**Background**

Farms, small builders and rural households lose mains power for hours at a time, or work where there is none. They already keep diesel for their vehicles. They need an enclosed, key-started diesel generator that one person can wheel outdoors and run beside a building. We expect to sell 3,000 a year. It is a middle-priced product: buyers compare prices, but expect years of service.

**Goals**

- Give at least 5.5 kW continuously at 50 Hz, either as 230 V single phase or as 400 V three phase.
- Run at least 4 hours at full output on one fill.
- Be quiet enough to stand beside a house. No sound figure is set yet.
- Allow filling, the oil check, oil changes and filter changes without taking the cabinet apart.
- Stop by itself if oil pressure fails.

**Constraints**

- No more than 900 mm long, 600 mm wide and 900 mm high over all fittings, to pass garden gates and stand in a small van.
- No more than 185 kg dry. One person rolls it over paving, and four lift it into a van by hand.
- Two sockets for 16 A type F plugs, and one for a five-contact 16 A, 400 V plug to IEC 60309.
- Used outdoors in rain: IP23.
- Spilt fuel must not run on to hot parts. Exhaust and hot air must leave away from the operator's side.

**Maker**

We build generating sets, pumps and compressors. We have machining, welding, presses, sheet and tube work, coating, wiring and a test bay, and the usual suppliers of castings, mouldings, engines, electrical gear and hardware.

The designer's answer:

**Fitting 50 Hz into the gate's width**

I start with the speed. A two-pole alternator gives 50 Hz at 3,000 rpm and a four-pole one at 1,500. The slower set would be quieter, but an engine at half the speed needs about twice the displacement. The 532 cc single that I have in mind weighs 53 kg with its crankshaft and cowl. Another 50 kg on a set of about 167 kg breaks the 185 kg limit. So it is 3,000 rpm, with the rotor straight on the crankshaft's taper and no belt or coupling.

I rate the set at 6.5 kW. At 85% alternator efficiency that needs 6.5 / 0.85 = 7.6 kW, and the engine gives 8.5. The current is 6,500 / 230 = 28.3 A on one phase, or 6,500 / (1.73 × 400) = 9.4 A on three, so I fit a 29 A breaker and a three-pole 10 A one. Each type F socket has its own 16 A protector. A relay in the alternator changes between single and three phase.

Engine, alternator and air cleaner measure 627 mm along the crank. Set across the cabinet they already exceed 600 mm, so the crank runs lengthwise. The silencer is 304 mm long. In line with the machinery it would make 931 mm before any walls, so it goes above the alternator, and the tank above that.

I could put the tank over the engine instead. The valve cover's top is at 724 mm; 10 mm of air, 117 mm of tank and 27 mm of filler cap bring that to 878 mm. It would just fit, but over the hottest part, and it would have to come off to set the valves. Over the alternator, the tank hangs through the deck beside the valve cover and the set stays at 817 mm.

At about 0.28 kg/kWh the engine burns 7.6 × 0.28 / 0.84 = 2.5 L/h. The two tank shells hold 14 L. The pump's inlet is 213 mm below the tank's floor, so fuel runs down to it without a lift pump.

**Getting the heat out under a fuel tank**

A silencer loose in the cabinet would heat everything round it. I put it inside a sheet duct, 300 mm wide and 174 mm high, that takes the engine's hot air over the alternator to the left wall. The alternator blows up into the same duct through its floor. Exhaust heat then leaves with the cooling air, at the end of the cabinet and not at the front where the operator stands. Glass-fibre mats 10 mm thick line the duct and its cover. I estimate about 90 °C on the cover, to be measured.

The fuel carries about 25 kW. If a third of it goes into the air at a 50 K rise, the flow is 8,000 / (1,100 × 50) = 0.145 m³/s. The wall has eight rows of 12 mm slots, about 200 cm² in all, which makes 7 m/s. The 28 slots in the base total 327 cm², so the inlet is the easier side.

The silencer holds 6.6 L, twelve times the engine's displacement, in two chambers parted by a perforated baffle. A bellows joins it to the exhaust port. The tail pipe ends 10 mm behind a 66 mm opening in the wall, so that it can shake freely. That alone would leave up to 21 mm beside the pipe, enough for a 12.5 mm probe, so a 2 mm steel disc, 80 mm across, is welded round the pipe's end.

The deck is a closed 2 mm sheet. The tank's rim, the hatch and the return hose are all sealed where they meet it, and a gap in the lid's seal lets spilt fuel out at the back.

**What shakes and what stands still**

A four-stroke single at 3,000 rpm fires 25 times a second. Engine, alternator, duct and silencer come to about 100 kg, and I let them move as one on a welded 4 mm cradle. Four inclined rubber mounts of 120 N/mm give √(480,000 / 100) / 6.28 = 11 Hz, and settle 2 mm. Mounts four times as stiff would sit at 22 Hz, right beside the firing rate.

The cradle's rails hang 21 mm below the mounts' top faces, which keeps the crank low. The front rail is notched for the oil drain plug, and the engine's cast foot bridges the notch. The mounts stand over the two castor beams, so the load doesn't have to cross the base's 3 mm floor.

The duct stands on four posts and is also bolted to the engine by four M6 screws. I estimate its sway at 65 Hz, between the 50 and 75 Hz that the engine excites. That needs a vibration run on the first set. The duct's mouth moves in a soft silicone collar on the wall, and the hoses have loops of 45 mm radius.

For kerbs and vans I take three times the weight as the jolt load. With fuel and oil the set weighs about 180 kg, or 45 kg a wheel. If one wheel hangs free, two diagonal ones carry nearly all of it, 90 kg each. Castors rated at 80 kg would fall short of that, and further short of the 3 × 45 = 135 kg of a jolt. I buy 100 mm ones with polyurethane tyres, rated at 150 kg, swivelling at the left end and fixed at the right. Without brakes the set could roll away on a slope, so each swivelling castor has a pedal that locks wheel and fork.

**Cabinet, tools and bought units**

The cabinet has two end walls wrapped round the corners, with front and back walls between them, all in 1.2 mm DC01. At 3,000 a year I laser-cut and fold them, because press tools for so many different panels would be slow to pay back. That asks for one thickness, reliefs at flange ends and holes clear of the bends. The base, castor beams and cradle are S235, cut, folded and MIG-welded. Clinch nuts give the thin sheet its threads.

I do pay for draw dies where a smooth closed shape matters: the tank in 1 mm sheet, the silencer and the panel's deep frame in 1.2 mm. Tank and silencer have flat rims for a seam weld. Both silencer halves come from one die, and the upper is then pierced for its pipes.

Four folded hand pockets in 2 mm steel are welded behind openings in the end walls. The lid is 1.5 mm sheet with hemmed edges and two 100 N gas springs. A front door opens on the dipstick, speed handle, drain plug and battery. Four equal lift-off hatches cover the alternator's terminals, the air cleaner and fuel filter, the voltage regulator, and the valve cover with the fuel cock.

Engine, alternator, mounts, castors, battery, hinges, latch, locks, switchgear and fuel fittings are bought.

**Building it up**

The base gets its nuts, mounts and castors. Engine and alternator are bolted to the cradle on the bench and lowered on to the mounts. The lined duct slides in from the left, then the silencer, and the cover closes it. Battery, regulator and filter follow. The left wall, door, right wall, wired panel, front wall and back wall go round this. The deck arrives with its tank fitted, the hoses are joined through its open hatch, and the lid goes on last.

**Against the brief**

- Output: met on ratings, 6.5 kW against the 5.5 asked, at 50 Hz either way, though one 230 V socket gives only 16 × 230 = 3.7 kW; the engine's and alternator's makers must confirm their ratings as continuous, and a load test remains.
- Running time: met by calculation. Even 12.5 L of usable fuel gives 4.9 hours against 4.
- Noise: to be tested. The cabinet is foam-lined, but the air inlets have no baffle box. A sound limit must first be set; if the generator exceeds it, the inlets need that box.
- Filling and service: met, through lid, door and hatches. The tank has no drain plug; it empties through the cock with the hose off the filter.
- Low oil pressure: met by a relay that cuts the fuel valve, after a 10 s delay at starting.
- Size: met, 790 × 537 × 817 mm over hinges, hatches and screw heads, and 580 mm wide if both brake pedals are turned outward, within 900 × 600 × 900.
- Mass: met. The pieces add up to about 167 kg dry, more than the 153 kg specified but under the limit; the first set will be weighed.
- Rolling: missed in the worst jolt. The rating of 150 kg covers 45 kg a castor on level paving, 90 kg on two of them on uneven ground and 135 kg in a jolt shared by all four, but not the 3 × 90 = 270 kg of a jolt on two castors alone. That takes castors rated for it, and then a kerb test. The push that one person needs on paving is still to be measured. The swivelling pair has brakes for standing on a slope.
- Lifting: missed. The average is 180 × 9.81 / 4 = 441 N a hand, and the engine end takes a little more; that is over the 430 N that the grips are meant for. Grips, welds and the wall round them must be worked out and pull-tested for the jolt load, 3 × 441 = 1,323 N plus the engine end's extra, which may take thicker sheet.
- Sockets: met, two of type F and one five-contact IEC 60309 for 400 V, all 16 A.
- IP23: met in layout for the 12.5 mm probe. The slots stop it, and in the exhaust opening it meets the tail pipe's disc after 11 mm. Spray is to be tested.
- Spilt fuel: met in layout for spills on the deck; the seals need a water test. A leak at the fuel cock would drip on the duct's cover, so a drip tray that drains clear of it must be added.
- Hot air and exhaust: met, both leave at the left end.
- Price and years of service: not shown. The set must be costed, and mounts, bellows and welds worked out for fatigue and run in an endurance test.

Some other weak spots remain. Once the mounts settle, two engine bolts come within about 7 mm of the oil tray's lip, where I wanted 8, so the lip must be made lower. The lid's tape is squeezed hard at the hinges and only touches at the front; catches must pull the lid down there, and the model has only empty holes for them. The control panel is screwed from inside and comes out only after the front wall, which keeps those screws off the front but makes repair slower. There is no full bulkhead, so only the duct and its seals keep hot air from coming back. The air that the engine draws in must be measured at full load, and a bulkhead added if it runs hot.

The model that follows doesn't yet have grips and walls worked out for the jolt load, or castors that carry it on two wheels, and I won't release it without them.

design.py (build123d, millimetres) builds the pieces and their assembly, and ends with product, the parts list, where each made piece names the folder of its shop programs. Its other words: bodies: what moves as one, the first standing still; joins: how the copies of a body hold; joints: a tree, each at 0 in the pose drawn; after: joints that move first; stops: copies that meet at the end of a range; loops: pins that close a linkage; followers: pushed along until they touch; rolls: how it runs on the floor; cables: drawn only; order: each copy with the way it comes from, and how far; show: about six seconds of the product at work; comes_out: pulls right out; along: threaded on before the wire is fixed; in_place: wound, tied or threaded where it sits; carries: the load of its use; yearly: how many are made in a year; spec: the ratings, loads, sizes and flows of such a product; turn: leaves its place by turning; aside: pushed off its place meanwhile. Part 1 of 4:

FILE: design.py
"""Enclosed diesel generator, 230/400 V, 6.5 kW, on four castors."""
from math import cos, radians, sin, tan

from build123d import *


# Cabinet
LENGTH, WIDTH, HEIGHT, CORNER = 776, 515, 817, 45
X, Y = LENGTH / 2, WIDTH / 2
T, LID_T, GRIP_T = 1.2, 1.5, 2  # sheet of the cabinet, the lid and the lifting grips
BOTTOM, WALL_TOP, LID_EDGE = 145, 755, 759.5
SEAM = 240  # where the end walls meet the front and the back
SEAM_FLANGE, TOP_FLANGE, DOOR_DEPTH, DOOR_RAIL = 28, 30, 12, 18
SILL_TOP, DOOR_BOTTOM, DOOR_TOP, DOOR_GAP, FRONT_BOTTOM = 172.5, 174.5, 415, 2.5, 420.5
RIM_Z, RIM_FRONT, RIM_END, RIM_RETURN = 157, 218, 175, 252  # screws round the base
SLOT_Y, SLOT_TOP, SLOT_PITCH, SLOT_H, SLOT_R, SLOT_ROWS = 15.5, 609, 20, 12, 5, 8
SLOT_COLUMNS = [(-105, 56), (-36.5, 65), (36.5, 65), (105, 56)]  # middle, length
OUTLET_Y, OUTLET_Z, OUTLET_D, OUTLET_WEB = -7.5, 573.5, 66, 5
HATCH_L, HATCH_W, HATCH_R, HATCH_LAP, LOCK_X = 294, 223, 25, 10, 125
HATCH_GRIP, HATCH_SEAL, DECK_SEAL, RIB_L = 5.6, 6, 5, 220  # tongue and cam hold the sheet and the squeezed seal within the grip
OPENING = (HATCH_L - 2 * HATCH_LAP, HATCH_W - 2 * HATCH_LAP, HATCH_R - HATCH_LAP)
GRIP_X, GRIP_Z, GRIP_L, GRIP_H, GRIP_DEPTH, GRIP_SLOPE = 296.5, 654, 91, 45, 42, 19
LID_GRIP_Z, LID_GRIP_L, LID_GRIP_H, LID_GRIP_DEPTH = 787.5, 103, 35, 30
CATCH_X, CATCH_LID_Z, CATCH_LID_PITCH, CATCH_WALL_Z, CATCH_D = 281, 782.5, 25, (701.5, 731), 5.5  # empty holes
HINGE_L, HINGE_W, HINGE_T, HINGE_PIN, KNUCKLE, HINGE_HOLES, HINGE_Z = 55, 48, 4, 6, 5, 32, (237.5, 356.5)
LID_OPEN, DOOR_OPEN = 100, 186.5  # the gas springs are right out; the door lies on the cabinet's corner
STAY_X, STAY_Y, STAY_EYE, STAY_NECK, STAY_TUBE, BRACKET, BRACKET_T = 362, (-169, 191), 10, 30, 225, 40, 3
LID_HEM, SPILL_X = 8, (60, 140)  # spilt fuel leaves the deck at the back, by a gap in the lid's seal
LATCH_X, LATCH_Z, LATCH_L, LATCH_W, LATCH_HOLES = 148, 286, 142, 79, (90, 60)
CUP_L, CUP_W, CUP_DEPTH, PADDLE_PIN, PADDLE_LIFT = 106, 43, 11, (36, 0, -5), 35
BOLT_W, BOLT_FRONT, BOLT_BACK, BOLT_LAP, BOLT_STROKE = 18, -12.7, -20.5, 6.5, 8.5  # latch bolt
DECK_T, DECK_INSET, FOAM, LINING_H, LINING_Z, END_LINING, BACK_LINING = 2, 17, 10, 568, 456, 410, 460
DECK_TOP = WALL_TOP + DECK_T
TAPE_W, TAPE_T, TAPE_GAP, PAD_GAP = 8, 4, LID_EDGE - DECK_TOP, 3  # foam tape at lid, door and battery

# Control panel
PANEL_Y, PANEL_Z = -214, 568.5
PANEL_H, PANEL_FLANGE = 260, 18
FRAME_L, FRAME_H, FRAME_R, FRAME_RIM, FRAME_DRAFT, FRAME_BEND = 424, 253, 38, 10, 4, 2.5
BOX_L, BOX_H, BOX_DEPTH, BOX_TAB, GLAND_X, GLAND_D, FUSE_X = 400, 215, 66, 24, 150, 25, 100
KEY, REMOTE, LAMP, METER = (22, 618), (71, 616.5), (103.5, 616.5), (160, 615)
PROTECTORS, SOCKETS, POWER_SOCKET = [(-51, 549.5), (21, 549.5)], [(-51, 496), (21, 496)], (-128, 515)
BREAKER_3, BREAKER_1, SELECTOR, TRANSFER, EARTH = (75, 536.5), (170, 538), (85, 482), (128, 482), (168, 481)
POLE, SOCKET_HOLES, POWER_HOLES, POWER_CASE, POWER_TILT, FLAP_OPEN = 19, 38, (60, 71), 72, 15, 100
KEY_START, BREAKER_OFF, SELECTOR_TILT = 60, 32, 13
RELAY_X, RELAY_HOLES, EARTH_BLOCK = -60, 44, (40, 26, 6)

# Base and castors
BASE_T, BASE_TOP, BEAM_W, BEAM_L = 3, 170, 120, 450
SWIVEL_X, FIXED_X, CASTOR_Y, TRAIL, WHEEL_D, WHEEL_W, FORK_W = -276, 315, 175, 32, 100, 32, 40
CASTOR_TOP, CASTOR_PLATE, CASTOR_HOLES = 151, (114, 100), (84, 71)

# Power unit
CRANK_X, CRANK_Y, CRANK_H = 55, 25, 145  # engine's flange face, and its crank above the feet
MOUNT_L, MOUNT_H, MOUNT_PLATE, MOUNT_STUD, MOUNT_Y, MOUNT_RUBBER = 40, 55, 3, 18, 122, (28, 22)  # rubber at 45 degrees: wide, thick
MOUNT_SHIFT, MOUNT_REACH = -14, 34  # from the middle of a castor beam, and from the end of a rail
MOUNT_X = (SWIVEL_X + MOUNT_SHIFT, FIXED_X + MOUNT_SHIFT)
RAIL_T, RAIL_IN, RAIL_OUT, RAIL_H, RAIL_TOP, DRAIN_X = 4, 88, 150, 35, 204, 100
RAIL_X = (MOUNT_X[0] + MOUNT_REACH, MOUNT_X[1] - MOUNT_REACH)
CRANK_Z = RAIL_TOP + CRANK_H
CROSS_X, CROSS_L = (-225, 25), 216
ENGINE_FEET, ENGINE_FEET_Y, ENGINE_FOOT, STATOR_FEET_Y, STATOR_FOOT, LUG = (55, 145), 108, 18, 68, 12, 78
HANDLE_PIN, HANDLE_RUN, PILOT_D, PILOT_L = (85, -90, 0), 40, 146, 4  # the pilot centres the alternator
POST_X, POST_T, POST_W, POST_OUT, POST_HOLE = (-230, -100), 3, 40, 136, 121
DUCT_X, DUCT_W, DUCT_FLOOR, DUCT_TOP, DUCT_LIP = (-376, 81), 300, 458, 632, 38
COWL_W, COWL_TOP, SPOUT_X, SPOUT = 138, 548, 3, (46, 106)  # where the engine's and the alternator's air enter the duct
EAR_T, EAR_W, EAR_Y, EAR_Z = 14, 20, 80, (480, COWL_TOP)  # the engine's ears, to which the duct's end is bolted
MAT_T, MAT_X, SIDE_MAT, COVER_MAT, DUCT_SEAL = 10, -190, (310, 154), (440, 290), (12, 20, 3)  # seal: wide, deep, squeezed

# Silencer
CAN_X, CAN_Z, CAN_RIM, FOOT_T = -205, 545, 12, 2
CAN = dict(length=278, width=188, corner=30, depth=64, t=T, crown=8, root=4)  # inside of a shell
PIPE_D, PIPE_WALL, PIPE_Z, TAIL_Y, TAIL_X = 38, 1.5, 579, -3, (-377, -290)
GUARD_D, GUARD_T = 80, 2  # disc round the tail pipe's end, which covers the wall's opening from behind
PORT_X, PORT_STUDS, PORT_FLANGE, PORT_GASKET, PORT_GAP = 80, 64, 6, 1.5, 1
INLET_X, BELLOWS_X = (-130, -33), (-45, 76)

# Fuel
TANK_X, TANK_Y, TANK_T, TANK_RIM, TANK_BOLTS = -160, 37, 1, (400, 370, 25), (366, 336)
TANK_TOP = dict(length=368, width=338, corner=49, depth=25, t=TANK_T, crown=12, root=4)
TANK_BOTTOM = TANK_TOP | dict(depth=90)  # 14 litres in all
TANK_GASKET, TANK_GAP = 1.5, 1.3  # the gasket under the rim, free and squeezed
TANK_WELL = (TANK_TOP["length"] + 12, TANK_TOP["width"] + 12, TANK_TOP["corner"] + 6)
TANK_Z = DECK_TOP + TANK_GAP + TANK_T
NECKS, NECK_H, NECK_BORE, NECK_WAIST, NECK_SPIGOT, NECK_SPIGOT_L = [(0, -40), (-100, -40)], 19, 50, 56, 54, 3
NECK_D, NECK_PITCH, NECK_THREAD, NECK_CHAMFER, GASKET_T, GASKET_SQUEEZE = 60, 2, 10, 1.3, 3, 0.3
NECK_SEAT, NECK_SEAT_DEPTH = 53, 3  # for the strainer's rim
CAP_SEAT = NECK_H + GASKET_T - GASKET_SQUEEZE
FEED_X, FEED_Y, RETURN_X, RETURN_Y, BOSS_D, BOSS_H, BOSS_SPIGOT, BOSS_THREAD = -1, -90, -8, 160, 24, 8, 18, 14
FUEL_D, FUEL_BORE, BARB_L, HOSE_D, HOSE_BEND, ELBOW_Z, ELBOW_X, COCK_X, COCK_D = 8, 5, 20, 14, 45, 8, 9, 42, 22
FILTER_X, FILTER_Z, FILTER_L, PUMP_X, PUMP_D, PUMP_Z, LEAK_Z, GROMMET_X, GROMMET_D = 250, 553, 50, 157, 28, 455, 610, 70, 20

# Battery and voltage regulator
BATTERY_X, BATTERY_Y, BATTERY, TRAY_T, TRAY_H = -85, -186, (267, 77, 170), 2, 28
ROD_D, ROD_X, ROD_BEND, ROD_HOOK, ROD_HOLE, ROD_Z, ROD_THREAD, BAR_T = 5.4, 137, 8, 11, 7, 196, 25, 3
BATTERY_TOP = BASE_TOP + TRAY_T + BATTERY[2]
ROD_L, TRAY_L = BATTERY_TOP + 15 - ROD_Z, 2 * (ROD_X + ROD_BEND) + TRAY_T
AVR_X, AVR_Y, AVR_Z, AVR_HOLES = -90, 195, 255, 126
LEAD_D, LOOM_D, CLIP_T = 12, 16, 2  # clips for the starter's leads and the alternator's loom

CLEAR = {4: 4.5, 5: 5.5, 6: 6.6, 8: 9, 10: 11}  # clearance holes
PLAY = 0.5  # in cut holes and between folded pieces: covers the cut and the coat
FLANGED = {5: (8, 5.4, 11.8, 1), 6: (10, 6.6, 14.2, 1.1), 8: (13, 8.1, 18, 1.2), 10: (15, 9.2, 22, 1.5)}  # flats, head, flange, its edge
CLINCH = {5: (6.4, 8.7, 2), 6: (8.7, 11, 4)}  # shank, body, height
WELD_NUT_HOLE, EARTH_WASHER = 10.5, 0.7
UP, BOTH = (Align.CENTER, Align.CENTER, Align.MIN), (-1, 1)


# ---- Places: z of each points away from the face that it sits on

def seat(at, way=(0, 0, 1), x_dir=None):
    return Plane(origin=at, x_dir=x_dir, z_dir=way).location


def under(places, depth):
    return [p * Pos(0, 0, -depth) for p in places]


def behind(places, depth):
    """The same places on the far side of the work."""
    return [p * Rot(180, 0, 0) for p in under(places, depth)]


def grid(places, across, along):
    return [p * Pos(i * across / 2, j * along / 2) for p in places for i in BOTH for j in BOTH]


def on_panel(*spots):
    return [seat((x, PANEL_Y, z), (0, -1, 0), (1, 0, 0)) for x, z in spots]


def unit(x, y, z):
    """A point of the power unit, from the middle of the engine's flange."""
    return CRANK_X + x, CRANK_Y + y, CRANK_Z + z


UNIT = Pos(unit(0, 0, 0))
END_SCREWS = [seat((s * X, y, RIM_Z), (s, 0, 0)) for s in BOTH for y in (-RIM_END, 0, RIM_END)]
SILL_SCREWS, BACK_SCREWS = [[seat((x, s * Y, RIM_Z), (0, s, 0)) for x in (-RIM_FRONT, 0, RIM_FRONT)] for s in BOTH]
RETURN_HOLES = [seat((i * RIM_RETURN, s * Y, RIM_Z), (0, s, 0)) for s in BOTH for i in BOTH]
RIM_SCREWS = END_SCREWS + SILL_SCREWS + BACK_SCREWS + RETURN_HOLES[2:]
SEAM_SCREWS = [seat((s * (SEAM + T), -Y + SEAM_FLANGE / 2, z), (s, 0, 0)) for s in BOTH for z in (470, 590)]
DECK_SCREWS = [*[seat((s * (X - DECK_INSET), y, DECK_TOP)) for s in BOTH for y in (-120, 120)],
               *[seat((x, s * (Y - DECK_INSET), DECK_TOP)) for s in BOTH for x in (-GRIP_X, -110, 110, GRIP_X)]]
OPENINGS = [seat((-X, -12, 325.5), (-1, 0, 0), (0, -1, 0)),
            seat((X, CRANK_Y, 600), (1, 0, 0), (0, -1, 0)),  # over the air cleaner and the fuel filter
            seat((AVR_X, Y, 340), (0, 1, 0), (0, 0, 1)),
            seat((158, -10, DECK_TOP), (0, 0, 1), (0, -1, 0))]  # over the valve cover and the fuel cock
HATCHES = [p * Pos(0, 0, HATCH_GRIP - t) for p, t in zip(OPENINGS, (T, T, T, DECK_T))]
LININGS = [*[seat((s * (X - T), 0, LINING_Z), (-s, 0, 0), (0, 0, 1)) for s in BOTH], seat((0, Y - T, LINING_Z), (0, -1, 0), (0, 0, 1))]
LOCKS = [p * Pos(LOCK_X, 0, T) for p in HATCHES]
GRIPS = [seat((i * GRIP_X, s * (Y - T), GRIP_Z), (0, s, 0), (-s, 0, 0)) for i in BOTH for s in BOTH]
LID_GRIP = seat((0, LID_T - Y, LID_GRIP_Z), (0, -1, 0), (1, 0, 0))
LID_CORNERS = [Pos(i * (X - CORNER), j * (Y - CORNER), LID_EDGE) * Rot(0, 0, 90 * k) for k, (i, j) in enumerate([(1, 1), (-1, 1), (-1, -1), (1, -1)])]
DOOR_HINGES = [seat((-SEAM, -Y, z), (0, -1, 0), (1, 0, 0)) for z in HINGE_Z]
LID_HINGES = [seat((s * CATCH_X, Y, (WALL_TOP + LID_EDGE) / 2), (0, 1, 0), (0, 0, 1)) for s in BOTH]
HINGE_STUDS = grid(DOOR_HINGES, HINGE_HOLES, HINGE_HOLES)
HINGE_SCREWS = grid([p * Pos(0, 0, HINGE_T) for p in LID_HINGES], HINGE_HOLES, HINGE_HOLES)
HINGE_NUTS = [behind([p], HINGE_T + (LID_T if p.position.Z > LID_EDGE else T))[0] for p in HINGE_SCREWS]
LID_AXIS = Axis((LID_HINGES[0] * Pos(0, 0, HINGE_PIN)).position, (-1, 0, 0))
STAY_ENDS = [Vector(0, y, z) for y, z in zip(STAY_Y, (DECK_TOP + BRACKET / 2, HEIGHT - LID_T - BRACKET / 2))]  # on the deck, in the lid
STAY_SHUT, STAY_OPEN = [(Vector(Vertex(STAY_ENDS[1]).rotate(LID_AXIS, angle)) - STAY_ENDS[0]).length for angle in (0, LID_OPEN)]
STAYS = [seat(STAY_ENDS[0] + (s * STAY_X, 0, 0), STAY_ENDS[1] - STAY_ENDS[0], (1, 0, 0)) for s in BOTH]
STAY_PIVOTS = [seat(end + (s * (STAY_X + k * STAY_EYE / 2), 0, 0), (-k * s, 0, 0), (0, -k * s, 0)) for end, k in zip(STAY_ENDS, BOTH) for s in BOTH]
LATCH = seat((LATCH_X, -Y, LATCH_Z), (0, -1, 0), (1, 0, 0))
LATCH_SCREWS = grid([LATCH * Pos(0, 0, 2)], *LATCH_HOLES)
FRAME = seat((0, -Y - T, PANEL_Z), (0, 1, 0), (1, 0, 0))
SOCKET_SCREWS = grid([p * Pos(0, 0, 3) for p in on_panel(*SOCKETS)], SOCKET_HOLES, SOCKET_HOLES) + grid([on_panel(POWER_SOCKET)[0] * Pos(0, 0, 3)], *POWER_HOLES)
BREAKER_SCREWS = behind([on_panel(BREAKER_3)[0] * Pos(s * POLE, 0) for s in BOTH], T)
BOX_SCREWS = behind(grid(on_panel((0, PANEL_Z)), BOX_L + BOX_TAB, 150), 2 * T)
*GLANDS, FUSE = [seat((x, PANEL_Y + T + BOX_DEPTH - 24, PANEL_Z - BOX_H / 2), (0, 0, -1), (1, 0, 0)) for x in (-GLAND_X, GLAND_X, FUSE_X)]
RELAY = seat((RELAY_X, FUSE.position.Y, PANEL_Z + BOX_H / 2), (0, 0, 1), (1, 0, 0))
RELAY_SCREWS = [RELAY * Pos(s * RELAY_HOLES / 2, 0) for s in BOTH]
EARTH_SEAT = behind(on_panel(EARTH), T)[0]
SWIVELS, FIXED = [[Pos(x, s * CASTOR_Y, CASTOR_TOP) for s in BOTH] for x in (SWIVEL_X, FIXED_X)]
AXLE = WHEEL_D / 2 - CASTOR_TOP
WHEELS = [p * Pos(-TRAIL, 0, AXLE) for p in SWIVELS] + [p * Pos(0, 0, AXLE) for p in FIXED]
CASTOR_BOLTS = behind(grid(SWIVELS + FIXED, *CASTOR_HOLES), 3)
SIDES = [Rot(0, 0, 180), Rot(0, 0, 0)]
MOUNTS = [Pos(x, CRANK_Y, BASE_TOP) * side * Pos(0, MOUNT_Y) for x in MOUNT_X for side in SIDES]
MOUNT_BRACKETS = [Pos(x, CRANK_Y + s * MOUNT_Y, BASE_TOP + MOUNT_H) * side for x, side in zip(MOUNT_X, SIDES) for s in BOTH]
MOUNT_NUTS = behind(MOUNTS, BASE_T) + [p * Pos(0, 0, MOUNT_H + RAIL_T) for p in MOUNTS]
POSTS = [Pos(x, CRANK_Y, RAIL_TOP) * side for x in POST_X for side in SIDES]
POST_TOP = Pos(0, POST_HOLE, DUCT_FLOOR - RAIL_TOP)
ENGINE_NUTS = [Pos(unit(x, s * ENGINE_FEET_Y, ENGINE_FOOT - CRANK_H)) for x in ENGINE_FEET for s in BOTH]
STATOR_NUTS = [Pos(CROSS_X[0], CRANK_Y + s * STATOR_FEET_Y, RAIL_TOP + RAIL_T + STATOR_FOOT) for s in BOTH]
LUG_BOLTS = grid([seat(unit(-10, 0, 0), (-1, 0, 0), (0, 1, 0))], 2 * LUG, 2 * LUG)
DUCT_SCREWS = [Pos(x, CRANK_Y + s * POST_HOLE, DUCT_FLOOR + T + FOOT_T) for x in POST_X for s in BOTH]
EAR_SCREWS = [seat((DUCT_X[1] - T, CRANK_Y + s * EAR_Y, z), (-1, 0, 0)) for s in BOTH for z in EAR_Z]
EAR_HOLES = [UNIT.inverse() * p for p in under(EAR_SCREWS, T)]
COVER_SCREWS = [seat((x, CRANK_Y + s * (DUCT_W / 2 + T), DUCT_TOP - DUCT_LIP + 11), (0, s, 0)) for s in BOTH for x in (-356, 20)]
DUCT_MATS = [*[seat((MAT_X, CRANK_Y + s * (DUCT_W / 2 - T), DUCT_FLOOR + 6 + SIDE_MAT[1] / 2), (0, -s, 0), (1, 0, 0)) for s in BOTH], Pos(MAT_X, CRANK_Y, DUCT_FLOOR + T)]
DUCT_MOUTH = seat((T - X, CRANK_Y, (DUCT_FLOOR + DUCT_TOP) / 2), (1, 0, 0), (0, 1, 0))
DUCT_SEAL_INSIDE = (DUCT_W - 2 * DUCT_SEAL[2], DUCT_TOP - DUCT_FLOOR - 2 * DUCT_SEAL[2])
PORT_NUTS = [seat((PORT_X - PORT_GAP - PORT_FLANGE, CRANK_Y + s * PORT_STUDS / 2, PIPE_Z), (-1, 0, 0)) for s in BOTH]
PORT = seat((PORT_X, CRANK_Y, PIPE_Z), (-1, 0, 0), (0, 1, 0))
TANK = Pos(TANK_X, TANK_Y, TANK_Z)
TANK_SCREWS = grid([TANK * Pos(0, 0, TANK_T)], *TANK_BOLTS)
TANK_NECKS = [TANK * Pos(x, y, TANK_TOP["depth"] + TANK_T) for x, y in NECKS]
BOSSES = [seat((FEED_X, FEED_Y, TANK_Z - TANK_BOTTOM["depth"] - TANK_T), (0, 0, -1), (1, 0, 0)), Pos(RETURN_X, RETURN_Y, TANK_Z + TANK_TOP["depth"] + TANK_T)]
COCK, RETURN_ELBOW = [p * Pos(0, 0, BOSS_H) for p in BOSSES]  # the leak-off comes back above the fuel
FEED_Z, RETURN_Z = [(p * Pos(0, 0, ELBOW_Z)).position.Z for p in (COCK, RETURN_ELBOW)]
GROMMET = Pos(GROMMET_X, RETURN_Y, DECK_TOP)
# Each hose stops 2 short of its spigot's root, and runs in a loop that takes up the engine's rocking
FEED_HOSE = [(x, FEED_Y, z) for x, z in ((FEED_X + COCK_X + COCK_D / 2 + 2, FEED_Z), (FILTER_X, FEED_Z), (FILTER_X, FILTER_Z + FILTER_L / 2 + 2))]
PUMP_HOSE = [(x, FEED_Y, z) for x, z in ((FILTER_X, FILTER_Z - FILTER_L / 2 - 2), (FILTER_X, PUMP_Z), (PUMP_X + PUMP_D / 2 + 2, PUMP_Z))]
RETURN_HOSE = [(x, RETURN_Y, z) for x, z in ((RETURN_X + ELBOW_X + 2, RETURN_Z), (GROMMET_X, RETURN_Z), (GROMMET_X, (RETURN_Z + LEAK_Z) / 2),
                                             (FILTER_X, (RETURN_Z + LEAK_Z) / 2), (FILTER_X, LEAK_Z), (PUMP_X + PUMP_D / 2 + 2, LEAK_Z))]
HOSE_CLIPS = [seat(a, Vector(b) - Vector(a)) * Pos(0, 0, 3) for hose in (FEED_HOSE, PUMP_HOSE, RETURN_HOSE) for a, b in (hose[:2], hose[:-3:-1])]
OIL_TRAY = Pos(CRANK_X + DRAIN_X, -150, BASE_TOP)
TRAY = Pos(BATTERY_X, BATTERY_Y, BASE_TOP)
RODS = [Pos(BATTERY_X, BATTERY_Y, ROD_Z) * side * Pos(ROD_X + ROD_BEND, 0) for side in SIDES]

ROD_NUTS = [Pos(BATTERY_X + s * ROD_X, BATTERY_Y, BATTERY_TOP + BAR_T) for s in BOTH]
AVR_FOOT_SCREWS = [Pos(AVR_X + s * 45, AVR_Y + 18, BASE_TOP + BASE_T) for s in BOTH]
AVR_SCREWS = [seat((AVR_X + s * AVR_HOLES / 2, AVR_Y + BASE_T + 4, AVR_Z), (0, 1, 0)) for s in BOTH]
BASE_EARTH = Pos(228, -200, BASE_TOP)
LEAD_CLIPS = [Pos(94, y, BASE_TOP) for y in (-150, 200)]
POST_CLIP = seat((0, POST_OUT, 178), (0, 1, 0), (0, 0, -1))
LOOM_CLIP = POSTS[0] * POST_CLIP

BASE_NUTS = behind(under(RIM_SCREWS, T) + under(AVR_FOOT_SCREWS, BASE_T) + [BASE_EARTH, *LEAD_CLIPS], BASE_T)


# ---- Features

def block(xs, ys, zs, mode=Mode.ADD):
    with Locations((min(xs), min(ys), min(zs))):
        Box(*[abs(b - a) for a, b in (xs, ys, zs)], align=Align.MIN, mode=mode)


def rod(start, end, d, mode=Mode.ADD):
    way = Vector(end) - Vector(start)
    with Locations(seat(start, way)):
        Cylinder(d / 2, way.length, align=UP, mode=mode)


def disc(d, z0, z1, mode=Mode.ADD, at=(0, 0)):
    rod((*at, z0), (*at, z1), d, mode)


def holes(places, d, reach=8):
    with Locations(*places):
        Cylinder(d / 2, 2 * reach, mode=Mode.SUBTRACT)


def slab(length, width, corner, z0, z1):
    with BuildPart() as plate:
        with BuildSketch(Plane.XY.offset(z0)):
            RectangleRounded(length, width, corner) if corner else Rectangle(length, width)
        extrude(amount=z1 - z0)
    return plate.part


def windows(places, length, width, corner=0, reach=2):
    for place in places:
        add(place * slab(length, width, corner, -reach, reach), mode=Mode.SUBTRACT)


def bent(plane, middle, t, start, end, radius=None):
    """Sheet bent along its middle line, from start to end across the plane; inside radius t."""
    with BuildPart() as sheet:
        with BuildSketch(plane.offset(start)):
            with BuildLine():
                FilletPolyline(*middle, radius=radius or 1.5 * t)
            trace(line_width=t)
        extrude(amount=end - start)
    return sheet.part


def tray(length, width, t, end_h, side_h, corner=0):
    """A floor on z = 0 with four flanges up; round floor corners are parted from the flanges by reliefs."""
    a, b, m = length / 2, width / 2, t / 2
    inset = corner + t if corner else 2.5 * t
    with BuildPart() as box:
        if corner:
            add(slab(length, width, corner, 0, t))
            for s in BOTH:
                block((corner - a, a - corner), (s * b, s * (b - 2.5 * t)), (0, t), Mode.SUBTRACT)
                block((s * a, s * (a - 2.5 * t)), (corner - b, b - corner), (0, t), Mode.SUBTRACT)
        add(bent(Plane.XZ, [(m - a, end_h), (m - a, m), (a - m, m), (a - m, end_h)], t, inset - b, b - inset))
        add(bent(Plane.YZ, [(m - b, side_h), (m - b, m), (b - m, m), (b - m, side_h)], t, inset - a, a - inset))
    return box.part


def form(length, width, corner, depth, t, crown, root, draft=0, outside=False):
    """The solid that fills a drawn shell, on a plate under z = 0; or the same grown by the sheet."""
    z = t if outside else 0
    grow = z * (1 / cos(radians(draft)) - tan(radians(draft)))
    with BuildPart() as solid:
        with BuildSketch(Plane.XY.offset(z)):
            RectangleRounded(length + 2 * grow, width + 2 * grow, corner + grow)
        extrude(amount=depth, taper=draft)
        fillet(solid.faces().sort_by(Axis.Z)[-1].edges(), crown + z)
        add(slab(length + 300, width + 300, 0, -30, z))
        fillet(solid.faces().filter_by(Plane.XY).sort_by(Axis.Z)[1].inner_wires()[0].edges(), root + t - z)
    return solid.part


def shell(sizes, *rim):
    with BuildPart() as drawn:
        add(form(**sizes, outside=True))
        add(form(**sizes), mode=Mode.SUBTRACT)
        add(slab(*rim, 0, 2 * sizes["depth"]), mode=Mode.INTERSECT)
    return drawn.part


def tube(points, d, bore=0, radius=HOSE_BEND):
    with BuildPart() as pipe:
        with BuildLine() as path:
            FilletPolyline(*points, radius=radius) if len(points) > 2 else Line(*points)
        with BuildSketch(Plane(points[0], z_dir=Vector(points[1]) - Vector(points[0]))):
            Circle(d / 2)
            if bore:
                Circle(bore / 2, mode=Mode.SUBTRACT)
        sweep(path=path.line)
    return pipe.part


def hexagon(flats, z0, z1):
    with BuildPart() as prism:
        with BuildSketch(Plane.XY.offset(z0)):
            RegularPolygon(flats / 2, 6, major_radius=False)
        extrude(amount=z1 - z0)
    return prism.part


def ring(d, bore, z0, z1):
    return tube([(0, 0, z0), (0, 0, z1)], d, bore)


def band(length, width, corner, across, z0, z1):
    """A closed strip round the inside of a rounded rectangle."""
    with BuildPart() as strip:
        add(slab(length, width, corner, z0, z1))
        add(slab(length - 2 * across, width - 2 * across, corner - across, z0, z1), mode=Mode.SUBTRACT)
    return strip.part


# ---- Base

OIL_SLOT = (60, 12, 5)  # drained oil falls through to a pan between the castors


def make_base():
    with BuildPart() as base:
        rim = BASE_TOP - BOTTOM
        add(Pos(0, 0, BASE_TOP) * Rot(180, 0, 0) * tray(LENGTH - 2 * T, WIDTH - 2 * T, BASE_T, rim, rim, CORNER - T))
        with BuildSketch(Plane.XY.offset(BASE_TOP)):  # cold air comes in near the alternator's inlets and the engine's fan
            with Locations((-160, CRANK_Y), (200, CRANK_Y + 35)):
                with GridLocations(0, 22, 1, 14):
                    SlotOverall(100, 12)
        extrude(amount=-BASE_T, mode=Mode.SUBTRACT)
        windows([OIL_TRAY], *OIL_SLOT, 4)
        holes(MOUNTS, CLEAR[10])
        holes(BASE_NUTS, CLINCH[6][0])
        holes(RETURN_HOLES[:2], CLEAR[6])
    return base.part


def make_castor_beam():
    with BuildPart() as beam:
        a, h = (BEAM_W - BASE_T) / 2, BASE_TOP - BASE_T - CASTOR_TOP
        add(bent(Plane.XZ, [(-a, h), (-a, BASE_T / 2), (a, BASE_T / 2), (a, h)], BASE_T, -BEAM_L / 2, BEAM_L / 2))
        holes(grid([Pos(0, s * CASTOR_Y) for s in BOTH], *CASTOR_HOLES), WELD_NUT_HOLE)
        holes([Pos(MOUNT_SHIFT, CRANK_Y + s * MOUNT_Y) for s in BOTH], 28)  # for the mounts' nuts and their socket
    return beam.part


def make_oil_tray():  # under the engine's drain plug; its corners are welded shut
    with BuildPart() as pan:
        add(tray(90, 110, TRAY_T, 13, 13))
        windows([Pos()], *OIL_SLOT, 4)
    return pan.part


def make_battery_tray():
    with BuildPart() as pan:
        add(tray(TRAY_L, BATTERY[1] + 2 * (PAD_GAP + TRAY_T), TRAY_T, TRAY_H, 16))
        holes([seat((0, 0, ROD_Z - ROD_BEND - BASE_TOP - (ROD_HOLE - ROD_D) / 2 + 0.1), (1, 0, 0))], ROD_HOLE, TRAY_L)
    return pan.part


def make_battery_rod():
    with BuildPart() as hook:
        with BuildLine(Plane.XZ) as path:
            Line((ROD_BEND, ROD_HOOK), (ROD_BEND, 0))
            ThreePointArc((ROD_BEND, 0), (0, -ROD_BEND), (-ROD_BEND, 0))
            Line((-ROD_BEND, 0), (-ROD_BEND, ROD_L))
        with BuildSketch(Plane(origin=(ROD_BEND, 0, ROD_HOOK))):
            Circle(ROD_D / 2)
        sweep(path=path.wire())
        disc(6, ROD_L - ROD_THREAD, ROD_L, at=(-ROD_BEND, 0))  # rolled M6
    return hook.part


def make_battery_bar():
    with BuildPart() as bar:
        add(slab(2 * ROD_X + 24, 20, 5, 0, BAR_T))
        holes([Pos(s * ROD_X, 0) for s in BOTH], CLEAR[6])
    return bar.part


def make_regulator_bracket():
    with BuildPart() as bracket:
        y, z = AVR_Y + BASE_T / 2, BASE_TOP + BASE_T / 2
        add(bent(Plane.YZ, [(y + 28, z), (y, z), (y, AVR_Z + 12)], BASE_T, AVR_X - 75, AVR_X + 75))
        windows([seat((AVR_X, y, AVR_Z), (0, 1, 0), (1, 0, 0))], 100, 80, 8)
        holes(AVR_FOOT_SCREWS, CLEAR[6])
        holes(AVR_SCREWS, CLINCH[6][0])
    return bracket.part


# ---- Cradle and duct

def cradle_rail(s):
    """The front (s is -1) or the back rail."""
    m = RAIL_T / 2
    with BuildPart() as rail:
        section = [(RAIL_IN, -m), (RAIL_OUT - m, -m), (RAIL_OUT - m, RAIL_H - RAIL_T)]
        add(bent(Plane.YZ, [(CRANK_Y + s * y, RAIL_TOP + z) for y, z in section], RAIL_T, *RAIL_X))
        holes(under(ENGINE_NUTS, ENGINE_FOOT), CLEAR[10])
    return rail.part


def make_back_rail():
    return cradle_rail(1)


def make_front_rail():
    with BuildPart() as rail:
        add(cradle_rail(-1))
        windows([Pos(CRANK_X + DRAIN_X, CRANK_Y - RAIL_OUT, RAIL_TOP)], 32, 42, 5, RAIL_H)  # for the drain plug; the engine's foot bridges it
    return rail.part


def make_mount_bracket():  # closes the end of a rail and reaches over a mount
    m, half = RAIL_T / 2, MOUNT_Y - RAIL_IN
    with BuildPart() as bracket:
        add(bent(Plane.XZ, [(m - MOUNT_REACH, RAIL_TOP - RAIL_T - BASE_TOP - MOUNT_H), (m - MOUNT_REACH, m), (MOUNT_L / 2, m)], RAIL_T, -half, half))
        holes([Pos()], CLEAR[10])
    return bracket.part


def make_cross_member():
    with BuildPart() as cross:
        add(bent(Plane.XZ, [(-20, RAIL_T / 2), (24, RAIL_T / 2), (24, 30)], RAIL_T, -CROSS_L / 2, CROSS_L / 2))
        holes([Pos(0, s * STATOR_FEET_Y) for s in BOTH], CLEAR[10])
    return cross.part


def make_duct_post():
    h, m = DUCT_FLOOR - RAIL_TOP, POST_T / 2
    a, y = POST_W / 2 - m, POST_OUT - m
    with BuildPart() as post:
        add(bent(Plane.XY, [(-a, POST_OUT - 20), (-a, y), (a, y), (a, POST_OUT - 20)], POST_T, 0, h - 3 * POST_T))
        add(bent(Plane.YZ, [(y, 0), (y, h - m), (POST_HOLE - 11, h - m)], POST_T, -12, 12))
        holes([POST_TOP], CLINCH[6][0])
        holes([POST_CLIP], CLEAR[6])
    return post.part


def make_duct():  # two flaps, bolted to the engine, shut that end round the cowl and the exhaust port
    half, z, top, end = (DUCT_W - T) / 2, DUCT_FLOOR + T / 2, DUCT_TOP - 3 * T, DUCT_X[1] - T / 2
    with BuildPart() as duct:
        add(bent(Plane.YZ, [(CRANK_Y - half, top), (CRANK_Y - half, z), (CRANK_Y + half, z), (CRANK_Y + half, top)], T, DUCT_X[0], DUCT_X[1] - 2.5 * T))
        for s in BOTH:
            add(bent(Plane.XY, [(0, CRANK_Y + s * half), (end, CRANK_Y + s * half), (end, CRANK_Y + s * (PORT_STUDS / 2 + 17))], T, DUCT_FLOOR + 3 * T, top))
        block((end - T, end + T), (CRANK_Y - COWL_W / 2, CRANK_Y + COWL_W / 2), (DUCT_FLOOR + 3 * T, COWL_TOP), Mode.SUBTRACT)
        windows([Pos(SPOUT_X, CRANK_Y, DUCT_FLOOR)], *SPOUT, 3)
        holes(DUCT_SCREWS + EAR_SCREWS, CLEAR[8])  # wide, to set it to the engine
        holes(COVER_SCREWS, CLINCH[6][0])
    return duct.part


def make_duct_cover():
    a, b, z, end = CRANK_Y - (DUCT_W + T) / 2, CRANK_Y + (DUCT_W + T) / 2, DUCT_TOP - T / 2, DUCT_X[1] + PLAY + T / 2
    with BuildPart() as cover:
        add(bent(Plane.YZ, [(a, DUCT_TOP - DUCT_LIP), (a, z), (b, z), (b, DUCT_TOP - DUCT_LIP)], T, DUCT_X[0], DUCT_X[1] - 2 * T))
        add(bent(Plane.XZ, [(0, z), (end, z), (end, PIPE_Z + 31)], T, 2 * T - b, -a - 2 * T))  # down to the exhaust port
        holes(COVER_SCREWS, CLEAR[6])
    return cover.part


# ---- Silencer

CAN_OUTLINE = (CAN["length"] + 2 * (T + CAN_RIM), CAN["width"] + 2 * (T + CAN_RIM), CAN["corner"] + T + CAN_RIM)
CAN_PORTS = [((s * CAN["length"] / 2, y - CRANK_Y, PIPE_Z - CAN_Z), (s, 0, 0)) for s, y in ((-1, TAIL_Y), (1, CRANK_Y))]
PIPE_HOLE = PIPE_D + 0.3


def make_silencer_bottom():
    return shell(CAN, *CAN_OUTLINE)


def make_silencer_top():
    with BuildPart() as top:
        add(make_silencer_bottom())
        holes([seat(*port) for port in CAN_PORTS], PIPE_HOLE)
    return top.part


def make_baffle():
    with BuildPart() as baffle:
        add(slab(CAN["width"] - 2 * PLAY, 2 * (CAN["depth"] - PLAY), CAN["crown"] + 1, 0, T))
        with Locations((0, -30)):
            with GridLocations(16, 16, 10, 3):
                Hole(4)
    return baffle.part


def make_tail_pipe():
    return ring(PIPE_D, PIPE_D - 2 * PIPE_WALL, 0, TAIL_X[1] - TAIL_X[0])


def make_exhaust_guard():  # stops a 12.5 mm probe beside the tail pipe
    return ring(GUARD_D, PIPE_HOLE, 0, GUARD_T)


def make_inlet_pipe():
    return ring(PIPE_D, PIPE_D - 2 * PIPE_WALL, 0, INLET_X[1] - INLET_X[0])


def port_plate(t, bore):
    with BuildPart() as plate:
        add(slab(PORT_STUDS + 28, 56, 26, 0, t))
        holes([Pos()], bore)
        holes([Pos(s * PORT_STUDS / 2, 0) for s in BOTH], CLEAR[8])
    return plate.part


def make_exhaust_flange():
    return port_plate(PORT_FLANGE, PIPE_HOLE)


def make_silencer_foot():
    with BuildPart() as foot:
        m = FOOT_T / 2
        half = [(80, CAN_Z - CAN["depth"] - T - (DUCT_FLOOR + T) - m), (80, m), (POST_HOLE + 14, m)]
        add(bent(Plane.YZ, [(-y, z) for y, z in half[::-1]] + half, FOOT_T, -POST_W / 2, POST_W / 2))
        holes([Pos(0, s * POST_HOLE) for s in BOTH], CLEAR[8])  # wide, to set it to the exhaust port
    return foot.part


# ---- Tank

TANK_HOLES = [(i * TANK_BOLTS[0] / 2, j * TANK_BOLTS[1] / 2, 0) for i in BOTH for j in BOTH]
NECK_HOLES = [(*spot, TANK_TOP["depth"]) for spot in NECKS]
FEED_HOLE, RETURN_HOLE = (FEED_X - TANK_X, TANK_Y - FEED_Y, TANK_BOTTOM["depth"]), (RETURN_X - TANK_X, RETURN_Y - TANK_Y, TANK_TOP["depth"])
NECK_HOLE, BOSS_HOLE = NECK_SPIGOT + PLAY, BOSS_SPIGOT + 0.2


def make_tank_top():
    with BuildPart() as top:
        add(shell(TANK_TOP, *TANK_RIM))
        holes(TANK_HOLES, CLEAR[6])
        holes(NECK_HOLES, NECK_HOLE)
        holes([RETURN_HOLE], BOSS_HOLE)
    return top.part


def make_tank_bottom():
    with BuildPart() as bottom:
        add(shell(TANK_BOTTOM, *TANK_RIM))
        holes(TANK_HOLES, CLEAR[6])
        holes([FEED_HOLE], BOSS_HOLE)
    return bottom.part


def make_tank_neck():
    with BuildPart() as neck:
        disc(NECK_D, NECK_H - NECK_THREAD, NECK_H)  # M60 x 2
        chamfer(neck.faces().sort_by(Axis.Z)[-1].edges(), NECK_CHAMFER)
        disc(NECK_WAIST, 0, NECK_H - NECK_THREAD)
        disc(NECK_SPIGOT, -NECK_SPIGOT_L, 0)
        Hole(NECK_BORE / 2)
        disc(NECK_SEAT, NECK_H - NECK_SEAT_DEPTH, NECK_H, Mode.SUBTRACT)
    return neck.part


def make_tank_gasket():  # keeps spilt fuel off the duct
    with BuildPart() as gasket:
        add(slab(*TANK_RIM, 0, TANK_GASKET))
        windows([Pos()], *TANK_WELL)
        holes(TANK_HOLES, CLEAR[6])
    return gasket.part


def make_cap_gasket():
    return ring(NECK_D - 0.5, NECK_BORE - 2, 0, GASKET_T)


# ---- Cabinet

FLANGE_FROM, FLANGE_TO = BASE_TOP + 3, WALL_TOP - 3 * T  # the walls' side flanges clear base and top flanges
OUT_X, OUT_Y, TOP_Z = X - T / 2, Y - T / 2, WALL_TOP - T / 2  # middle of the sheet


def end_wall(s):
    """The wall round one end: s is -1 on the left and 1 on the right."""
    seam, arc = s * (SEAM + T / 2), CORNER - T / 2
    with BuildPart() as wall:
        wrap = [(s * OUT_X, -OUT_Y), (s * OUT_X, OUT_Y)]
        add(bent(Plane.XY, [(s * (SEAM + 2 * T), -OUT_Y), *wrap, (s * (SEAM + 2 * T), OUT_Y)], T, BOTTOM, FLANGE_TO, arc))
        add(bent(Plane.XZ, [(s * OUT_X, FLANGE_TO), (s * OUT_X, TOP_Z), (s * (X - TOP_FLANGE), TOP_Z)], T, CORNER + 5 - Y, Y - CORNER - 5))
        for j in BOTH:
            add(bent(Plane.XY, [(s * (X - CORNER), j * OUT_Y), (seam, j * OUT_Y), (seam, j * (Y - SEAM_FLANGE))], T, FLANGE_FROM, FLANGE_TO))
            add(bent(Plane.YZ, [(j * OUT_Y, FLANGE_TO), (j * OUT_Y, TOP_Z), (j * (Y - TOP_FLANGE), TOP_Z)], T, *sorted((s * (SEAM + 5), s * (X - CORNER - 5)))))
        windows(GRIPS, GRIP_L, GRIP_H, 3)
        windows(OPENINGS[:2], *OPENING)
        holes(END_SCREWS + RETURN_HOLES + SEAM_SCREWS, CLEAR[6])
        holes(DECK_SCREWS, CLINCH[6][0])
        holes(HINGE_SCREWS, CLINCH[5][0])
        holes([seat((s * CATCH_X, -Y, z), (0, 1, 0)) for z in CATCH_WALL_Z], CATCH_D)
    return wall.part


def make_left_wall():
    with BuildPart() as wall:
        add(end_wall(-1))
        holes(HINGE_STUDS, CLEAR[5])
        with BuildSketch(Plane.YZ.offset(-X)):
            for y, length in SLOT_COLUMNS:
                with Locations(*[(SLOT_Y + y, SLOT_TOP - row * SLOT_PITCH) for row in range(SLOT_ROWS)]):
                    RectangleRounded(length, SLOT_H, SLOT_R)
            with Locations((OUTLET_Y, OUTLET_Z)):
                Circle(OUTLET_D / 2 + OUTLET_WEB, mode=Mode.SUBTRACT)
                Circle(OUTLET_D / 2)
            for step in BOTH:  # rounds the tips of the slots that the web cuts short
                offset(amount=1.5 * step)
        extrude(amount=T, mode=Mode.SUBTRACT)
    return wall.part


def make_right_wall():
    with BuildPart() as wall:
        add(end_wall(1))
        block((SEAM, SEAM + T), (-Y - BOLT_FRONT - 0.3, -Y - BOLT_BACK + 2), (LATCH_Z - BOLT_W / 2 - 3, LATCH_Z + BOLT_W / 2 + 3), Mode.SUBTRACT)  # keeper
    return wall.part

def middle_wall(s, half, bottom, flange_from):
    """The front (s is -1) or the back wall, flanged at the sides and the top."""
    a = half - T / 2
    with BuildPart() as wall:
        add(bent(Plane.XY, [(-a, s * (Y - SEAM_FLANGE)), (-a, s * OUT_Y), (a, s * OUT_Y), (a, s * (Y - SEAM_FLANGE))], T, flange_from, FLANGE_TO))
        add(bent(Plane.YZ, [*bottom, (s * OUT_Y, TOP_Z), (s * (Y - TOP_FLANGE), TOP_Z)], T, 2 * T - half, half - 2 * T))
        holes(DECK_SCREWS, CLINCH[6][0])
    return wall.part


def make_back_wall():
    with BuildPart() as wall:
        add(middle_wall(1, SEAM - PLAY, [(OUT_Y, BOTTOM)], FLANGE_FROM))
        windows([OPENINGS[2]], *OPENING)
        holes(BACK_SCREWS, CLEAR[6])
    return wall.part

def make_front_wall():
    z, lap = FRONT_BOTTOM + T / 2, FRAME_RIM - T - FRAME_BEND
    with BuildPart() as wall:
        add(middle_wall(-1, SEAM, [(DOOR_DEPTH - Y, z), (-OUT_Y, z)], FRONT_BOTTOM + 3 * T))
        windows([FRAME], FRAME_L - 2 * lap, FRAME_H - 2 * lap, FRAME_R - lap, 3)
        holes(SEAM_SCREWS, CLEAR[6])
    return wall.part


def make_sill():
    y, z = DOOR_RAIL + TAPE_GAP - Y + T / 2, SILL_TOP - T / 2
    with BuildPart() as sill:
        add(bent(Plane.YZ, [(-OUT_Y, BOTTOM), (-OUT_Y, z), (y, z), (y, z + 14)], T, PLAY - SEAM, SEAM - PLAY))  # its lip stops the door
        holes(SILL_SCREWS, CLEAR[6])
    return sill.part


def make_door():
    with BuildPart() as door:
        add(seat((0, -Y, (DOOR_BOTTOM + DOOR_TOP) / 2), (0, 1, 0), (1, 0, 0)) * tray(2 * (SEAM - DOOR_GAP), DOOR_TOP - DOOR_BOTTOM, T, DOOR_DEPTH, DOOR_RAIL))
        windows([LATCH * Pos(6.5, 0)], CUP_L + 17, CUP_W + 4, 20)
        holes(HINGE_STUDS + LATCH_SCREWS, CLEAR[5])
    return door.part


def make_hatch():
    with BuildPart() as hatch:
        add(slab(HATCH_L, HATCH_W, HATCH_R, 0, T))
        with BuildSketch():  # two flats keep the lock from turning
            with Locations((LOCK_X, 0)):
                Circle((16 + PLAY) / 2)
                Rectangle(17, 14 + PLAY, mode=Mode.INTERSECT)
        extrude(amount=T, mode=Mode.SUBTRACT)
    return hatch.part


def make_hatch_tongue():  # its step bears on the opening's edge, and it hooks behind the wall
    step, z = PLAY + (T - OPENING[0]) / 2, -HATCH_GRIP - T / 2
    return bent(Plane.XZ, [(step + 25, -T / 2), (step, -T / 2), (step, z), (step - 11, z)], T, -80, 80)


def make_hatch_rib():  # two of them stiffen a hatch and keep it square in its opening
    y = (OPENING[1] - T) / 2 - PLAY
    return bent(Plane.YZ, [(y - 13, -T / 2), (y, -T / 2), (y, -12)], T, -RIB_L / 2, RIB_L / 2)


def pocket(length, height, depth, slope, t):
    """A folded hand hold behind a cut-out in z = 0, with y up."""
    a, b, back = (length + t) / 2, (height + t) / 2, t / 2 - depth
    floor = [(slope - b, back), (-b, back + slope)] if slope else [(-b, back)]
    with BuildPart() as grip:
        add(bent(Plane.YZ, [(b, 0), (b, back), *floor, (-b, 0)], t, 1.5 * t - a, a - 1.5 * t))
        low = slope - b + 2 * t
        add(bent(Plane.XZ, [(-a, 0), (-a, back), (a, back), (a, 0)], t, 2 * t - b, -low))
        for s in BOTH:  # the cheeks close the ends
            with BuildSketch(Plane.YZ.offset(s * a)):
                Polygon((height / 2 - 0.2, 0), (0.2 - height / 2, 0), (0.2 - height / 2, back + slope + 2 * t), (low, back + 2 * t), (height / 2 - 0.2, back + 2 * t), align=None)
            extrude(amount=t / 2, both=True)
    return grip.part


def make_grip():  # all four alike
    return pocket(GRIP_L, GRIP_H, GRIP_DEPTH, GRIP_SLOPE, GRIP_T)


def make_lid_grip():
    return pocket(LID_GRIP_L, LID_GRIP_H, LID_GRIP_DEPTH, 0, T)


def make_deck():
    with BuildPart() as deck:
        add(slab(LENGTH, WIDTH, CORNER, WALL_TOP, DECK_TOP))
        windows([TANK], *TANK_WELL, 8)
        windows([OPENINGS[3]], *OPENING, 4)
        holes([GROMMET], GROMMET_D)
        holes(DECK_SCREWS, CLEAR[6])
        holes(TANK_SCREWS, CLINCH[6][0])
    return deck.part


def lid_hem(side, half):  # the edge of the lid's side at x, folded back inside
    x, z = side - LID_T / 2, LID_EDGE + 1.5 * LID_T
    with BuildPart() as hem:
        with BuildSketch(Plane.XZ):
            with BuildLine():
                fold = ThreePointArc((x, z), (x - LID_T, z - LID_T), (x - 2 * LID_T, z))
                Line(fold @ 1, (x - 2 * LID_T, LID_EDGE + LID_HEM))
            trace(line_width=LID_T)
        extrude(amount=half - CORNER - LID_T, both=True)
    return hem.part


def make_lid():
    with BuildPart() as lid:
        h = HEIGHT - LID_EDGE - 1.5 * LID_T
        add(Pos(0, 0, HEIGHT) * Rot(180, 0, 0) * tray(LENGTH, WIDTH, LID_T, h, h, CORNER))
        for k, sizes in enumerate([(X, Y), (Y, X)] * 2):
            add(Rot(0, 0, 90 * k) * lid_hem(*sizes))
        windows([LID_GRIP], LID_GRIP_L, LID_GRIP_H, 1.5)
        holes([seat((i * CATCH_X + j * CATCH_LID_PITCH / 2, -Y, CATCH_LID_Z), (0, 1, 0)) for i in BOTH for j in BOTH], CATCH_D)
        holes(HINGE_SCREWS, CLINCH[5][0])
    return lid.part


def make_lid_corner():
    m = CORNER - LID_T / 2
    return bent(Plane.XY, [(m, -LID_T), (m, m), (-LID_T, m)], LID_T, 0, HEIGHT - LID_T - LID_EDGE, m)


def make_stay_bracket():  # stands on the deck, or closes a box with the lid's top and side
    half, m = BRACKET / 2, BRACKET_T / 2
    with BuildPart() as bracket:
        add(bent(Plane.YZ, [(half, -m), (m - half, -m), (m - half, STAY_X + STAY_EYE / 2 + LID_T - X)], BRACKET_T, -half, half))
        holes([Pos()], 5.3)  # the screw's shoulder seats round it
    return bracket.part


def make_door_lining():
    return slab(270, 200, 10, 0, FOAM)


def lining(k, width):
    """Foam for the left, right or back wall, cut away round its hatch with room for tongue and cam."""
    with BuildPart() as foam:
        add(slab(LINING_H, width, 10, 0, FOAM))
        windows([LININGS[k].inverse() * OPENINGS[k]], OPENING[0] + 40, OPENING[1] + 10, 10, 2 * FOAM)
    return foam.part


def make_left_lining():
    with BuildPart() as foam:
        add(lining(0, END_LINING))
        windows([LININGS[0].inverse() * DUCT_MOUTH], *[size + 2 * DUCT_SEAL[0] + 2 for size in DUCT_SEAL_INSIDE], 10, FOAM)
    return foam.part


def make_right_lining():
    return lining(1, END_LINING)


def make_wall_lining():  # on the back wall
    return lining(2, BACK_LINING)


def make_hatch_lining():
    return slab(190, 170, 10, 0, FOAM)


# ---- Control panel

FRAME_FORM = dict(length=FRAME_L - 2 * FRAME_RIM, width=FRAME_H - 2 * FRAME_RIM, corner=FRAME_R - FRAME_RIM,
                  depth=PANEL_Y + Y, t=T, crown=FRAME_BEND, root=FRAME_BEND, draft=FRAME_DRAFT)
FRAME_WINDOW = (FRAME_FORM["length"] - 12, FRAME_FORM["width"] - 12, FRAME_FORM["corner"] - 6)


def make_panel_frame():
    with BuildPart() as frame:
        add(shell(FRAME_FORM, FRAME_L, FRAME_H, FRAME_R))
        windows([Pos(0, 0, FRAME_FORM["depth"])], *FRAME_WINDOW)
    return frame.part


def make_control_panel():
    with BuildPart() as panel:
        add(under(on_panel((0, PANEL_Z)), T)[0] * tray(2 * (SEAM - T), PANEL_H, T, PANEL_Y + T + Y - 3, PANEL_FLANGE))
        holes(SEAM_SCREWS, CLINCH[6][0])
        holes(SOCKET_SCREWS, CLEAR[4])
        holes(BOX_SCREWS, CLINCH[5][0])
        holes(BREAKER_SCREWS, CLEAR[5])
        for spots, d in ([KEY], 22), ([TRANSFER], 20), ([LAMP, BREAKER_1, SELECTOR, *PROTECTORS], 12), (SOCKETS, 42.5), ([POWER_SOCKET], POWER_CASE), ([EARTH], 6):
            holes(on_panel(*spots), d + PLAY)
        windows(on_panel(REMOTE), 22.2, 27.2)
        windows(on_panel(METER), 52.2, 41.2)
        windows([on_panel(BREAKER_3)[0] * Pos(0, s * 15) for s in BOTH], 52, 14, 3)
    return panel.part


def make_control_box():  # guards the live terminals
    a, b, m = (BOX_L - T) / 2, (BOX_H - T) / 2, T / 2
    front, back = PANEL_Y + T + m, PANEL_Y + T + BOX_DEPTH - m
    with BuildPart() as box:
        add(bent(Plane.XY, [(-a - BOX_TAB, front), (-a, front), (-a, back), (a, back), (a, front), (a + BOX_TAB, front)], T, PANEL_Z - b + 2 * T, PANEL_Z + b - 2 * T))
        add(bent(Plane.YZ, [(front, PANEL_Z - b), (back, PANEL_Z - b), (back, PANEL_Z + b), (front, PANEL_Z + b)], T, 2 * T - a, a - 2 * T))
        holes(BOX_SCREWS + RELAY_SCREWS, CLEAR[5])
        holes(GLANDS, GLAND_D + PLAY)
        holes([FUSE], 12 + PLAY)
    return box.part


# ---- Bought: fasteners

def flanged(d, h):
    flats, _, flange, edge = FLANGED[d]
    with BuildPart() as head:
        add(hexagon(flats, 0, h))
        disc(flange, 0, edge)
        with Locations((0, 0, edge)):
            Cone(flange / 2, flats / 2 - 0.1, 0.22 * (flange - flats), align=UP)
    return head.part


def make_bolt(d, length):
    with BuildPart() as bolt:
        add(flanged(d, FLANGED[d][1]))
        disc(d, -length, 0)
    return bolt.part


def make_nut(d):
    with BuildPart() as nut:
        add(flanged(d, d))
        Hole(d / 2)
    return nut.part


def make_thin_nut(d, flats, h=3):
    with BuildPart() as nut:
        add(hexagon(flats, 0, h))
        Hole(d / 2)
    return nut.part


def make_clinch_nut(d):
    shank, body, h = CLINCH[d]
    with BuildPart() as nut:
        disc(body, 0, h)
        disc(shank, -0.9, 0)
        Hole(d / 2)
    return nut.part


def make_pan_screw(d, length, head, h):
    with BuildPart() as screw:
        disc(head, 0, h)
        fillet(screw.faces().sort_by(Axis.Z)[-1].edges(), h / 2)
        disc(d, -length, 0)
        with Locations((0, 0, h)):
            for turn in (0, 90):
                Box(d, d / 5, h, rotation=(0, 0, turn), mode=Mode.SUBTRACT)
    return screw.part


def make_weld_nut():
    with BuildPart() as nut:
        add(make_thin_nut(8, 14, 6.5))
        add(ring(WELD_NUT_HOLE - 0.1, 8, -0.9, 0))
    return nut.part


def make_shoulder_screw():
    with BuildPart() as screw:
        for d, z0, z1 in (5, -9.5, 0), (6, 0, STAY_EYE), (10, STAY_EYE, STAY_EYE + 4.5):
            disc(d, z0, z1)
        add(hexagon(3, STAY_EYE + 2.1, STAY_EYE + 4.5), mode=Mode.SUBTRACT)
    return screw.part


def make_gland():
    with BuildPart() as gland:
        disc(GLAND_D, -9, 30)
        add(hexagon(30, 0, 7.2))
        add(hexagon(30, 12, 26))
        Hole(17 / 2)
    return gland.part


def clip_eye(d):
    """The middle of the bundle, from the screw of its clip."""
    return -d / 2 - 10, 0, d / 2 + 2.5


def make_cable_clip(d):  # band and rubber in one
    x, _, z = clip_eye(d)
    with BuildPart() as clip:
        rod((x, -7.5, z), (x, 7.5, z), 2 * z)
        block((x, 7.5), (-7.5, 7.5), (0, CLIP_T))
        rod((x, -7.5, z), (x, 7.5, z), d, Mode.SUBTRACT)
        disc(6.4, 0, CLIP_T, Mode.SUBTRACT)
    return clip.part
